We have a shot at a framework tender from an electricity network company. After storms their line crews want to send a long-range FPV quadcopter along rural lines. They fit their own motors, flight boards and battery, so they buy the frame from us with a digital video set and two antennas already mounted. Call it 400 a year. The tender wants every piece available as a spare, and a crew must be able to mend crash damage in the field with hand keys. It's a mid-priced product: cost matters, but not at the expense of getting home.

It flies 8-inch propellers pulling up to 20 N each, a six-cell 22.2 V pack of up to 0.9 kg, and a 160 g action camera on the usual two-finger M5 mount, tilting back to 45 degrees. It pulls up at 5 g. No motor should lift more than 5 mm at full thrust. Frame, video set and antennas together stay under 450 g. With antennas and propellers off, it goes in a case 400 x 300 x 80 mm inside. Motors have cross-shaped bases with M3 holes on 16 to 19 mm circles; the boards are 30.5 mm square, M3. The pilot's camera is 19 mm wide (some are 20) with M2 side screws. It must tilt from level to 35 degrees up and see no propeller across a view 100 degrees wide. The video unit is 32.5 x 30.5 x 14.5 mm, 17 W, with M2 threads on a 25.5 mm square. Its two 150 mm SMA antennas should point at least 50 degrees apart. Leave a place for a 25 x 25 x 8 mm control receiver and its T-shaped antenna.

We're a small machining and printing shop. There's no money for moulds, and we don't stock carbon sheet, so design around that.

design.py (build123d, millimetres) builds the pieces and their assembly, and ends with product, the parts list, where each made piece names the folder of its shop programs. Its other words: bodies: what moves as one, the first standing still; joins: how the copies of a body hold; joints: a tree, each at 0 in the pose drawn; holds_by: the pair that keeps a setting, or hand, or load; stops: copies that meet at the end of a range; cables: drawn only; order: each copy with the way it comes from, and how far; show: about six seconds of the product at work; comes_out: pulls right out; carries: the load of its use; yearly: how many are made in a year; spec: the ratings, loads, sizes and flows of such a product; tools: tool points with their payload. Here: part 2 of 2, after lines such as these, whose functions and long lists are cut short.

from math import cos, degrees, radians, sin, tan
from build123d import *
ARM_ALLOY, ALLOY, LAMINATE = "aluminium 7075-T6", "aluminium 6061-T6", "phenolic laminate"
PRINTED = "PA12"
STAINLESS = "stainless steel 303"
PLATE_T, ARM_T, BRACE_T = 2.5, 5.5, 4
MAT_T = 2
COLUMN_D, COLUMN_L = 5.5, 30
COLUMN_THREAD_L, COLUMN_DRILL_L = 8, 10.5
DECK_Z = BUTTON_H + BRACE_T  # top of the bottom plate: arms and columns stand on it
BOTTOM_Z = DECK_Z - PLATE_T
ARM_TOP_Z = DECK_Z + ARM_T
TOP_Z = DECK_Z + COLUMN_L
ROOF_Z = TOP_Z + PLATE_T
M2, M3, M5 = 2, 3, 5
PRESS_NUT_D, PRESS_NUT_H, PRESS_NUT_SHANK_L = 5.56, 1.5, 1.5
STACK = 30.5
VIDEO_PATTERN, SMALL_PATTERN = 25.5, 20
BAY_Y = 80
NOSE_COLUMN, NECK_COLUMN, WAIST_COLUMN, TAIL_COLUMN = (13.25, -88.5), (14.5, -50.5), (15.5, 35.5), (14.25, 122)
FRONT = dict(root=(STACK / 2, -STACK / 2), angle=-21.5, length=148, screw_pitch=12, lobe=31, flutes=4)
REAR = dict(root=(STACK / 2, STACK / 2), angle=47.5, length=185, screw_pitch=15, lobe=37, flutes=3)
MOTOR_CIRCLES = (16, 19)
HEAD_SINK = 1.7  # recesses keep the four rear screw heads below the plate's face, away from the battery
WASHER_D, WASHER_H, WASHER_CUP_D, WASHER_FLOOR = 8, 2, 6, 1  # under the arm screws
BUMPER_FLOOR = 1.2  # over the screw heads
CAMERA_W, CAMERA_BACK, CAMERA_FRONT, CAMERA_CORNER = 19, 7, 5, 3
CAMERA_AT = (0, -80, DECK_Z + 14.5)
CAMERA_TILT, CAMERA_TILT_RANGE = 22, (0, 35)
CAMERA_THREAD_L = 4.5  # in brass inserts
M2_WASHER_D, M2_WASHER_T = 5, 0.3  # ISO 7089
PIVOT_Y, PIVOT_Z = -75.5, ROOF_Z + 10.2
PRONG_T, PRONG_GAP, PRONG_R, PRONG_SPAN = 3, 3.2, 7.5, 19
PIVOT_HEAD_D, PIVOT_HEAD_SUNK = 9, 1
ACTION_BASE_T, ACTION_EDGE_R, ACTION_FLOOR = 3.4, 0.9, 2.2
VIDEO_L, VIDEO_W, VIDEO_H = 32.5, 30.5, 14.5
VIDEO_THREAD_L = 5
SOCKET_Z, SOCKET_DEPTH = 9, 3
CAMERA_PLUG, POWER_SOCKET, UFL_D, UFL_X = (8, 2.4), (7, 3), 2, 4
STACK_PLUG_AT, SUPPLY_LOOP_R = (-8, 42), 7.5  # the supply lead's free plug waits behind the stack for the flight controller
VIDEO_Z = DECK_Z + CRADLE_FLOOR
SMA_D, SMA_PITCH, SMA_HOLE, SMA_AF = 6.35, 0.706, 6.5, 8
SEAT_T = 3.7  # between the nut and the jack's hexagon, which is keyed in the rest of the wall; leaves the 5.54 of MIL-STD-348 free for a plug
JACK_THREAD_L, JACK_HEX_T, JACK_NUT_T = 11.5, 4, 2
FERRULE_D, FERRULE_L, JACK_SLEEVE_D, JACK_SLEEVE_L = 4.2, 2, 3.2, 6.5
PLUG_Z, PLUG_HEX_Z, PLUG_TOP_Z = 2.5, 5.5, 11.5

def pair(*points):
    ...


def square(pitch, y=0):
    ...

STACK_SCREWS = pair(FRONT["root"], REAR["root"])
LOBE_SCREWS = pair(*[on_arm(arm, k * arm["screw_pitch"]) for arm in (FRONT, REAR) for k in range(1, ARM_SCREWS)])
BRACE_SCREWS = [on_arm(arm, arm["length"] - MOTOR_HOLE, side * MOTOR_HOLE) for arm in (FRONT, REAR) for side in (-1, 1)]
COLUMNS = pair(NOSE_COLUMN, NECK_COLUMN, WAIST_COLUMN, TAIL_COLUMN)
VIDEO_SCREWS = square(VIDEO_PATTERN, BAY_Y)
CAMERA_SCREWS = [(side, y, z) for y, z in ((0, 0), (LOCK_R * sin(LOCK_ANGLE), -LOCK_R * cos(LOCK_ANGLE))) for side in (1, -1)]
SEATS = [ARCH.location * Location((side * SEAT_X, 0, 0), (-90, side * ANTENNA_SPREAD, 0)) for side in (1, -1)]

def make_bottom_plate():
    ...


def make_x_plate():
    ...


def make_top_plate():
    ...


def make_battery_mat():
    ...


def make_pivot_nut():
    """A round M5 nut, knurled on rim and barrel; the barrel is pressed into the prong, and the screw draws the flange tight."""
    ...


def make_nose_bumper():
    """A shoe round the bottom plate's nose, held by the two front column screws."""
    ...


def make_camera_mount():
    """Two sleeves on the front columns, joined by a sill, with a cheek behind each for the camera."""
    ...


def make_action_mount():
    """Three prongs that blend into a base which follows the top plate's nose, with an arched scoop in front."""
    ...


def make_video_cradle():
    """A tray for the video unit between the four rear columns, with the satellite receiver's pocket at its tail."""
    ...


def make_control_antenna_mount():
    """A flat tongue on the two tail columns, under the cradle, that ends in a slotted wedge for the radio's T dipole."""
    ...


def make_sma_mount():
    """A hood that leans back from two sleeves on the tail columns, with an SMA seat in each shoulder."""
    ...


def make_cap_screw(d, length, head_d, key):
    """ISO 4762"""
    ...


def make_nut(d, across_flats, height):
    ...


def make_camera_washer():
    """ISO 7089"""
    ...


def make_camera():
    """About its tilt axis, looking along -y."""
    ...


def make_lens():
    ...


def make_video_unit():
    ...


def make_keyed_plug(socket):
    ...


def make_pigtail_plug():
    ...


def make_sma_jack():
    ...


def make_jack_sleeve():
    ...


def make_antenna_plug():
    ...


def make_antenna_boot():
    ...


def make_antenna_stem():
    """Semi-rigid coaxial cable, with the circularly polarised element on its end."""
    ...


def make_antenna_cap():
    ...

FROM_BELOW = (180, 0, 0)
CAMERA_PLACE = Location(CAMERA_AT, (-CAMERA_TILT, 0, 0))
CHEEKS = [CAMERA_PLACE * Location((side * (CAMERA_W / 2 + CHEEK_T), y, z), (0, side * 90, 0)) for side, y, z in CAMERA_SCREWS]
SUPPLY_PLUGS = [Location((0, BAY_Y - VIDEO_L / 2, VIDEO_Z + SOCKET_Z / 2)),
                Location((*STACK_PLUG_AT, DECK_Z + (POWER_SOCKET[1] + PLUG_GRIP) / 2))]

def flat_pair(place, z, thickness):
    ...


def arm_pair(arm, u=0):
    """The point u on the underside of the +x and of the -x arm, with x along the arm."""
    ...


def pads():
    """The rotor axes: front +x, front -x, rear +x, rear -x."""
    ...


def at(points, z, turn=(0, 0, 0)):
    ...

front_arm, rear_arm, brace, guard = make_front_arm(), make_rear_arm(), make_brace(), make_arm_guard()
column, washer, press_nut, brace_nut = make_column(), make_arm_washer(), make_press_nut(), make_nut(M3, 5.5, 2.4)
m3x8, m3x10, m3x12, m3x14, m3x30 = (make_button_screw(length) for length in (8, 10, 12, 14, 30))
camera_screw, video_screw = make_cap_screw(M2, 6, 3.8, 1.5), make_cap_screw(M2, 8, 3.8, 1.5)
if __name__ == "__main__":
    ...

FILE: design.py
    camera_washer, supply_plug = make_camera_washer(), make_keyed_plug(POWER_SOCKET)
    jack, jack_sleeve, jack_nut, pigtail_plug = make_sma_jack(), make_jack_sleeve(), make_nut(SMA_D, SMA_AF, JACK_NUT_T), make_pigtail_plug()
    plug, boot, stem, cap = make_antenna_plug(), make_antenna_boot(), make_antenna_stem(), make_antenna_cap()
    assembly = Compound(children=[
        Location((0, 0, BOTTOM_Z)) * make_bottom_plate(),  # Bottom plate-1
        *[place * front_arm for place in arm_pair(FRONT)],  # Front arm
        *[place * rear_arm for place in arm_pair(REAR)],  # Rear arm
        Location((0, 0, ARM_TOP_Z)) * make_x_plate(),  # X plate-1
        *[place * press_nut for place in at(STACK_SCREWS + LOBE_SCREWS, ARM_TOP_Z + PLATE_T)],  # Press nut
        *[place * washer for place in at(STACK_SCREWS + LOBE_SCREWS, BOTTOM_Z, FROM_BELOW)],  # Arm washer
        *[place * m3x30 for place in at(STACK_SCREWS, BOTTOM_Z - WASHER_FLOOR, FROM_BELOW)],  # Stack screw
        *[place * m3x14 for place in at(LOBE_SCREWS, BOTTOM_Z - WASHER_FLOOR, FROM_BELOW)],  # Arm screw
        *[place * brace for place in flat_pair(Location(), DECK_Z - BRACE_T, BRACE_T)],  # Brace
        *[place * m3x12 for place in at(pair(*BRACE_SCREWS), DECK_Z - BRACE_T, FROM_BELOW)],  # Brace screw
        *[place * brace_nut for place in at(pair(*BRACE_SCREWS), ARM_TOP_Z)],  # Brace nut
        *[place * guard for place in pads()],  # Arm guard
        Location() * make_nose_bumper(),  # Nose bumper-1
        *[place * column for place in at(COLUMNS, DECK_Z)],  # Column
        *[place * m3x10 for place in at(COLUMNS[:2], BOTTOM_Z - BUMPER_FLOOR, FROM_BELOW)],  # Bumper screw
        *[place * m3x8 for place in at(COLUMNS[2:], BOTTOM_Z, FROM_BELOW)],  # Bottom screw
        Location() * make_camera_mount(),  # Camera mount-1
        CAMERA_PLACE * make_camera(),  # Camera-1
        CAMERA_PLACE * make_lens(),  # Camera lens-1
        *[place * camera_washer for place in CHEEKS],  # Camera washer
        *[place * Pos(0, 0, M2_WASHER_T) * camera_screw for place in CHEEKS],  # Camera screw
        Location() * make_control_antenna_mount(),  # Control antenna mount-1
        Location() * make_video_cradle(),  # Video cradle-1
        Location((0, BAY_Y, VIDEO_Z)) * make_video_unit(),  # Video unit-1
        *[place * video_screw for place in at(VIDEO_SCREWS, BOTTOM_Z, FROM_BELOW)],  # Video screw
        Location((0, BAY_Y - VIDEO_L / 2, VIDEO_Z + SOCKET_Z)) * make_keyed_plug(CAMERA_PLUG),  # Camera plug-1
        *[place * supply_plug for place in SUPPLY_PLUGS],  # Supply plug
        *[place * pigtail_plug for place in at(pair((UFL_X, BAY_Y + VIDEO_L / 2)), VIDEO_Z + SOCKET_Z)],  # Pigtail plug
        Location() * make_sma_mount(),  # SMA mount-1
        *[seat * jack for seat in SEATS],  # SMA jack
        *[seat * jack_sleeve for seat in SEATS],  # Jack sleeve
        *[seat * jack_nut for seat in SEATS],  # Jack nut
        Location((0, 0, TOP_Z)) * make_top_plate(),  # Top plate-1
        *[place * m3x8 for place in at(COLUMNS[4:], ROOF_Z - HEAD_SINK)],  # Top screw
        Location() * make_action_mount(),  # Action camera mount-1
        *[place * m3x10 for place in at(COLUMNS[:4], ROOF_Z + ACTION_FLOOR)],  # Mount screw
        Location((PRONG_SPAN / 2, PIVOT_Y, PIVOT_Z), (0, 90, 0)) * make_pivot_nut(),  # Pivot nut-1
        Location((PIVOT_HEAD_SUNK - PRONG_SPAN / 2, PIVOT_Y, PIVOT_Z), (0, -90, 0)) * make_cap_screw(M5, 20, 8.5, 4),  # Pivot screw-1
        Location((0, 0, ROOF_Z)) * make_battery_mat(),  # Battery mat-1
        *[seat * plug for seat in SEATS],  # Antenna plug
        *[seat * boot for seat in SEATS],  # Antenna boot
        *[seat * stem for seat in SEATS],  # Antenna stem
        *[seat * cap for seat in SEATS],  # Antenna cap
    ])


def copies(name, count):
    return [f"{name}-{k + 1}" for k in range(count)]


def made(folder, material, finish, **more):
    return {"folder": folder, "material": material, "finish": finish, **more}


def thread(male, d, pitch, start, end):
    return {"male": male, "d": d, "pitch": pitch, "from": list(start), "to": list(end)}


def point(place, *local):
    return list((place * Pos(*local)).position)


def way(place, *local):
    return list((place * Pos(*local)).position - place.position)


BLACK_LAMINATE, BLACK_ANODISED, GREY = "#2b2b2e plastic", "#2b2b2e anodised", "#b4bcc0 plastic"
BLACK_STEEL, DARK_NICKEL = "blackened steel", "#726e6a nickel"
CAMERA_SET = "digital FPV camera 19 mm with lead and plug"
PIGTAIL = "SMA bulkhead jack with U.FL pigtail"
ANTENNA = "5.8 GHz circularly polarised antenna, 150 mm, SMA"
ARMS = copies("Front arm", 2) + copies("Rear arm", 2)
MOTOR_THRUST = 20  # newtons, of an 8-inch propeller at full throttle
BATTERY_KG, ACTION_CAMERA_KG, GRAVITY, PULL_UP_G = 0.9, 0.16, 9.8, 5  # a six-cell pack; full thrust on 1.6 kg gives 5 g
UP, DOWN = [0, 0, 1], [0, 0, -1]
JACK_END_Z = -SEAT_T - JACK_HEX_T - FERRULE_L - JACK_SLEEVE_L
LEAD_Z = VIDEO_Z + SOCKET_Z
OVER_STACK_X, OVER_STACK_Y, OVER_STACK_Z = 9.5, (-26, 22), TOP_Z - 3.2  # the camera lead clears the boards below it and the battery straps above
PIGTAIL_LOOP = [((2, 116, 23), (0, -1, -1)), ((2, 108, 14.5), (0, 0, -1)), ((5, 114, 8), (0.3, 1, 0)), ((8, 121, 14.5), (0, 0, 1)),
                ((7.5, 114, 21), (-0.2, -1, 0))]  # slack to lift the hood off its columns
LOCKED = [(copies("Stack screw", 4) + copies("Arm screw", 8), copies("Press nut", 12)),
          (copies("Brace screw", 8), copies("Brace nut", 8)),
          (copies("Bumper screw", 2) + copies("Bottom screw", 6), copies("Column", 8)),
          (copies("Mount screw", 4) + copies("Top screw", 4), copies("Column", 8)),
          (copies("Video screw", 4), 4 * ["Video unit-1"]),
          (copies("Jack nut", 2), copies("SMA jack", 2))]

product = {
    "name": "8-inch long-range FPV quadcopter frame",
    "yearly": 400,
    "pieces": {
        "Bottom plate": made("bottom_plate", LAMINATE, BLACK_LAMINATE),
        "X plate": made("x_plate", ALLOY, BLACK_ANODISED),
        "Top plate": made("top_plate", LAMINATE, BLACK_LAMINATE),
        "Front arm": made("front_arm", ARM_ALLOY, BLACK_ANODISED),
        "Rear arm": made("rear_arm", ARM_ALLOY, BLACK_ANODISED),
        "Brace": made("brace", LAMINATE, BLACK_LAMINATE),
        "Battery mat": made("battery_mat", "rubber EPDM", "#3c3c42 plastic"),
        "Column": made("column", ALLOY, "#222224 anodised",
                       threads=[thread(False, M3, 0.5, (0, 0, 0), (0, 0, COLUMN_THREAD_L)),
                                thread(False, M3, 0.5, (0, 0, COLUMN_L), (0, 0, COLUMN_L - COLUMN_THREAD_L))]),
        "Arm washer": made("arm_washer", ALLOY, "#222224 anodised"),
        "Pivot nut": made("pivot_nut", STAINLESS, "stainless steel"),
        "Arm guard": made("arm_guard", PRINTED, GREY),
        "Nose bumper": made("nose_bumper", PRINTED, GREY),
        "Camera mount": made("camera_mount", PRINTED, GREY),
        "Action camera mount": made("action_mount", PRINTED, GREY),
        "Video cradle": made("video_cradle", PRINTED, GREY),
        "Control antenna mount": made("control_antenna_mount", PRINTED, GREY),
        "SMA mount": made("sma_mount", PRINTED, GREY),
        "Press nut": {"bought": "knurled broaching nut M3", "material": "steel C45", "finish": BLACK_STEEL, "grams": 0.3,
                      "threads": [thread(False, M3, 0.5, (0, 0, PRESS_NUT_H), (0, 0, -PRESS_NUT_SHANK_L))]},
        "Stack screw": {"bought": "ISO7380 M3x30", "finish": BLACK_STEEL},
        "Arm screw": {"bought": "ISO7380 M3x14", "finish": BLACK_STEEL},
        "Brace screw": {"bought": "ISO7380 M3x12", "finish": DARK_NICKEL},
        "Brace nut": {"bought": "ISO4032 M3", "finish": BLACK_STEEL},
        "Bumper screw": {"bought": "ISO7380 M3x10", "finish": DARK_NICKEL},
        "Bottom screw": {"bought": "ISO7380 M3x8", "finish": DARK_NICKEL},
        "Top screw": {"bought": "ISO7380 M3x8", "finish": DARK_NICKEL},
        "Mount screw": {"bought": "ISO7380 M3x10", "finish": DARK_NICKEL},
        "Pivot screw": {"bought": "ISO4762 M5x20", "finish": BLACK_STEEL},
        "Camera screw": {"bought": "ISO4762 M2x6 with nylon thread lock patch"},  # slackened to set the tilt, then tightened
        "Camera washer": {"bought": "ISO7089 M2"},
        "Video screw": {"bought": "ISO4762 M2x8", "finish": BLACK_STEEL},
        "Camera": {"bought": CAMERA_SET, "material": "PC", "finish": "#1c1c1e plastic", "grams": 7.8,
                   "threads": [thread(False, M2, 0.4, (s * CAMERA_W / 2, y, z), (s * (CAMERA_W / 2 - CAMERA_THREAD_L), y, z)) for s, y, z in CAMERA_SCREWS]},
        "Camera lens": {"bought": CAMERA_SET, "material": "glass", "finish": "#08080c plastic", "grams": 0.2},
        "Camera plug": {"bought": "keyed plug of the camera lead", "material": "PA6", "finish": "black plastic", "grams": 0.3},
        "Supply plug": {"bought": "keyed six-pin plug of the supply lead", "material": "PA6", "finish": "black plastic", "grams": 0.3},
        "Video unit": {"bought": "5.8 GHz digital video transmitter 7.4 to 26.4 V 17 W", "material": ALLOY, "finish": "#4a4a4e paint", "grams": 28,
                       "threads": [thread(False, M2, 0.4, (x, y, 0), (x, y, VIDEO_THREAD_L)) for x, y in square(VIDEO_PATTERN)]},
        "Pigtail plug": {"bought": "U.FL plug of the pigtail", "material": "brass C360", "finish": "gold", "grams": 0.1},
        "SMA jack": {"bought": PIGTAIL, "material": "brass C360", "finish": "gold", "grams": 3,
                     "threads": [thread(True, SMA_D, SMA_PITCH, (0, 0, -SEAT_T), (0, 0, JACK_THREAD_L - SEAT_T))]},
        "Jack sleeve": {"bought": PIGTAIL, "material": "PVC", "finish": "black plastic", "grams": 0.1},
        "Jack nut": {"bought": "SMA panel nut 1/4-36", "material": "brass C360", "finish": "gold", "grams": 0.4,
                     "threads": [thread(False, SMA_D, SMA_PITCH, (0, 0, 0), (0, 0, JACK_NUT_T))]},
        "Antenna plug": {"bought": ANTENNA, "material": "brass C360", "finish": "gold", "grams": 2.5,
                         "threads": [thread(False, SMA_D, SMA_PITCH, (0, 0, PLUG_Z), (0, 0, JACK_THREAD_L - SEAT_T))]},
        "Antenna boot": {"bought": ANTENNA, "material": "PVC", "finish": "#4a464e plastic", "grams": 0.4},
        "Antenna stem": {"bought": ANTENNA, "material": "copper", "finish": "black plastic", "grams": 6},
        "Antenna cap": {"bought": ANTENNA, "material": "PC", "finish": "#7fe6ee plastic", "grams": 1.2},
    },
    "bodies": {
        "frame": [],
        "camera": ["Camera-1", "Camera lens-1", *copies("Camera screw", 4), *copies("Camera washer", 4)],
        "pivot screw": ["Pivot screw-1"],
    },
    "joins": [
        *[[nut, "X plate-1", "press"] for nut in copies("Press nut", 12)],
        *[[guard, arm, "snap"] for guard, arm in zip(copies("Arm guard", 4), ARMS)],
        ["Pivot nut-1", "Action camera mount-1", "press"],
        ["Battery mat-1", "Top plate-1", "glue"],  # its own adhesive backing
        # The keyed plugs hold by their contacts and the U.FL plugs click on; all pull off by hand
        *[[plug, "Video unit-1", "press"] for plug in ("Camera plug-1", "Supply plug-1", *copies("Pigtail plug", 2))],
        ["Supply plug-2", "Bottom plate-1", "rests"],
        # M3 screws take 0.8 N m on the plates, and 0.3 where the head bears on a printed piece or in a recess of the top plate.
        # "Glue" here is removable threadlocker, of a kind that plastics bear; a hand driver undoes it
        *[[screw, nut, "glue"] for screws, nuts in LOCKED for screw, nut in zip(screws, nuts)],
    ],
    # The frame is sold without motors, so it has no drives: its four rotor axes are the motor pads.
    # A motor takes the place of the two brace nuts on its pad. Its four M3 x 14 screws, two through the brace and two through
    # the guard's sole, enter its base by 4.5.
    "joints": [
        {"name": "camera tilt", "type": "hinge", "on": "frame", "moves": "camera", "at": list(CAMERA_AT), "axis": [-1, 0, 0],
         "range": [tilt - CAMERA_TILT for tilt in CAMERA_TILT_RANGE], "holds_by": ["Camera washer-3", "Camera mount-1"]},
        # An action camera's two fingers tilt 0 to 45 degrees on this screw, which bends the prongs onto them; none is fitted.
        {"name": "action camera clamp", "type": "screw", "on": "frame", "moves": "pivot screw", "at": [0, PIVOT_Y, PIVOT_Z], "axis": [-1, 0, 0],
         "pitch": 0.8, "range": [0, 7 * 360], "comes_out": True},
    ],
    "stops": [{"joint": "camera tilt", "at": tilt - CAMERA_TILT, "between": ["Camera screw-3", "Camera mount-1"]} for tilt in CAMERA_TILT_RANGE],
    # Supply: one rail, 7.4 to 26.4 V and 17 W (0.8 A from a six-cell pack), through the supply lead from the buyer's flight
    # controller to the video unit. The unit feeds the camera and takes its video through the camera lead, and drives each
    # antenna through a 50 ohm pigtail. There are no cells, motors, brakes, encoders, fans or stop button.
    "cables": [
        {"d": 2, "finish": "black rubber", "through": [  # plus, minus and the data wires in one sleeve
            ["frame", point(SUPPLY_PLUGS[1], 0, -SOCKET_DEPTH, 0), [0, -1, 0]],
            ["frame", point(SUPPLY_PLUGS[1], SUPPLY_LOOP_R, -SOCKET_DEPTH - SUPPLY_LOOP_R, 0), [1, 0, 0]],
            ["frame", point(SUPPLY_PLUGS[1], 2 * SUPPLY_LOOP_R, -SOCKET_DEPTH, 1), [0, 1, 0.1]],
            ["frame", point(SUPPLY_PLUGS[0], 0, -SOCKET_DEPTH, 0), [0, 1, 0]]]},
        {"d": 3, "finish": "black rubber", "through": [  # it passes a neck and a waist column, to which the builder ties it
            ["camera", point(CAMERA_PLACE, 0, CAMERA_BACK, 3), way(CAMERA_PLACE, 0, 1, 0)],
            ["frame", [OVER_STACK_X, NECK_COLUMN[1], CAMERA_AT[2] + 2], [0, 1, 0.5]],
            *[["frame", [OVER_STACK_X, y, OVER_STACK_Z], [0, 1, 0]] for y in OVER_STACK_Y],
            ["frame", [0, BAY_Y - VIDEO_L / 2 - SOCKET_DEPTH, LEAD_Z], [0, 1, 0]]]},
        *[{"d": 1.4, "finish": "black rubber", "through": [
            ["frame", point(seat, 0, 0, JACK_END_Z), way(seat, 0, 0, -1)],
            *[["frame", [side * x, y, z], [side * dx, dy, dz]] for (x, y, z), (dx, dy, dz) in PIGTAIL_LOOP],
            ["frame", [side * UFL_X, BAY_Y + VIDEO_L / 2 + SOCKET_DEPTH, LEAD_Z], [0, -1, 0]]]} for seat, side in zip(SEATS, (1, -1))],
    ],
    "order": [
        {"put": ["Bottom plate-1"]},
        *[{"put": [arm], "from": UP, "travel": 10} for arm in ARMS],
        {"group": "clamp plate", "steps": [{"put": ["X plate-1"]}, {"put": copies("Press nut", 12), "from": UP, "travel": 5}]},
        {"put": ["@clamp plate"], "from": UP, "travel": 10},
        {"put": copies("Arm washer", 12), "from": DOWN, "travel": 5},
        {"put": copies("Arm screw", 8), "from": DOWN, "travel": 20},
        {"put": copies("Stack screw", 4), "from": DOWN, "travel": 35},
        {"put": copies("Brace", 2), "from": DOWN, "travel": 10},
        {"put": copies("Brace screw", 8), "from": DOWN, "travel": 15},
        {"put": copies("Brace nut", 8), "from": UP, "travel": 5},
        *[{"put": [guard], "from": way(pad, 1, 0, 0), "travel": 25} for guard, pad in zip(copies("Arm guard", 4), pads())],
        {"put": ["Nose bumper-1"], "from": DOWN, "travel": 10},
        {"put": copies("Column", 8), "from": UP, "travel": 35},
        {"put": copies("Bumper screw", 2) + copies("Bottom screw", 6), "from": DOWN, "travel": 15},
        {"group": "nose", "steps": [
            {"put": ["Camera mount-1"]},
            {"put": ["Camera-1", "Camera lens-1"], "from": [0, 1, 0], "travel": 25},
            *[{"put": [f"{name}-{k}", f"{name}-{k + 2}"], "from": [side, 0, 0], "travel": 12}
              for k, side in ((1, 1), (2, -1)) for name in ("Camera washer", "Camera screw")]]},
        {"put": ["@nose"], "from": UP, "travel": 35},
        {"put": ["Control antenna mount-1"], "from": UP, "travel": 40},
        {"put": ["Video cradle-1"], "from": UP, "travel": 35},
        {"put": ["Video unit-1"], "from": UP, "travel": 30},
        {"put": copies("Video screw", 4), "from": DOWN, "travel": 12},
        {"put": ["Camera plug-1", "Supply plug-1"], "from": [0, -1, 0], "travel": 5},
        {"put": ["Supply plug-2"], "from": UP, "travel": 20},
        {"group": "tail", "steps": [
            {"put": ["SMA mount-1"]},
            *[step for k, seat in enumerate(SEATS, 1) for step in (
                {"put": [f"SMA jack-{k}", f"Jack sleeve-{k}"], "from": way(seat, 0, 0, -1), "travel": 30},
                {"put": [f"Jack nut-{k}"], "from": way(seat, 0, 0, 1), "travel": 10})]]},
        {"put": ["@tail"], "from": UP, "travel": 15},
        {"put": copies("Pigtail plug", 2), "from": [0, 1, 0], "travel": 5},
        {"put": ["Top plate-1"], "from": UP, "travel": 20},
        {"put": copies("Top screw", 4), "from": UP, "travel": 15},
        {"group": "prongs", "steps": [{"put": ["Action camera mount-1"]}, {"put": ["Pivot nut-1"], "from": [1, 0, 0], "travel": 12}]},
        {"put": ["@prongs"], "from": UP, "travel": 10},
        {"put": copies("Mount screw", 4), "from": UP, "travel": 20},
        {"put": ["Pivot screw-1"], "from": [-1, 0, 0], "travel": 25},
        {"put": ["Battery mat-1"], "from": UP, "travel": 10},
        *[{"put": [f"Antenna {part}-{k}" for part in ("plug", "boot", "stem", "cap")], "from": way(seat, 0, 0, 1), "travel": 10}
          for k, seat in enumerate(SEATS, 1)],
    ],
    "show": [
        {"move": {"camera tilt": -CAMERA_TILT}, "seconds": 1},
        {"move": {"camera tilt": CAMERA_TILT_RANGE[1] - CAMERA_TILT}, "seconds": 1.5},
        {"move": {"camera tilt": 0}, "seconds": 0.7},
        {"move": {"action camera clamp": 1440}, "seconds": 1.5},
        {"move": {"action camera clamp": 0}, "seconds": 1.5},
    ],
    "tools": [{"on": "Battery mat-1", "at": [0, 0, ROOF_Z + MAT_T], "payload_kg": BATTERY_KG},
              {"on": "Action camera mount-1", "at": [0, PIVOT_Y, PIVOT_Z], "payload_kg": ACTION_CAMERA_KG}],
    "carries": [{"on": ["Battery mat-1"], "newtons": BATTERY_KG * GRAVITY}, {"on": ["Action camera mount-1"], "newtons": ACTION_CAMERA_KG * GRAVITY}],
    "spec": {"grams": 329, "volts": 22.2, "watts": 17,
             "mates": [["Front arm-1", f"PCD {MOTOR_CIRCLES[1]}"], ["Rear arm-1", f"PCD {MOTOR_CIRCLES[1]}"], ["X plate-1", f"holes {STACK}"]],
             "loads": [*[{"on": arm, "newtons": MOTOR_THRUST, "way": UP, "at": point(pad, 0, 0, ARM_T)} for arm, pad in zip(ARMS, pads())],
                       {"on": "Top plate-1", "newtons": PULL_UP_G * BATTERY_KG * GRAVITY, "way": DOWN, "at": [0, 0, ROOF_Z]},
                       {"on": "Action camera mount-1", "newtons": PULL_UP_G * ACTION_CAMERA_KG * GRAVITY, "way": [1, 0, 0], "at": [0, PIVOT_Y, PIVOT_Z]}]},
}
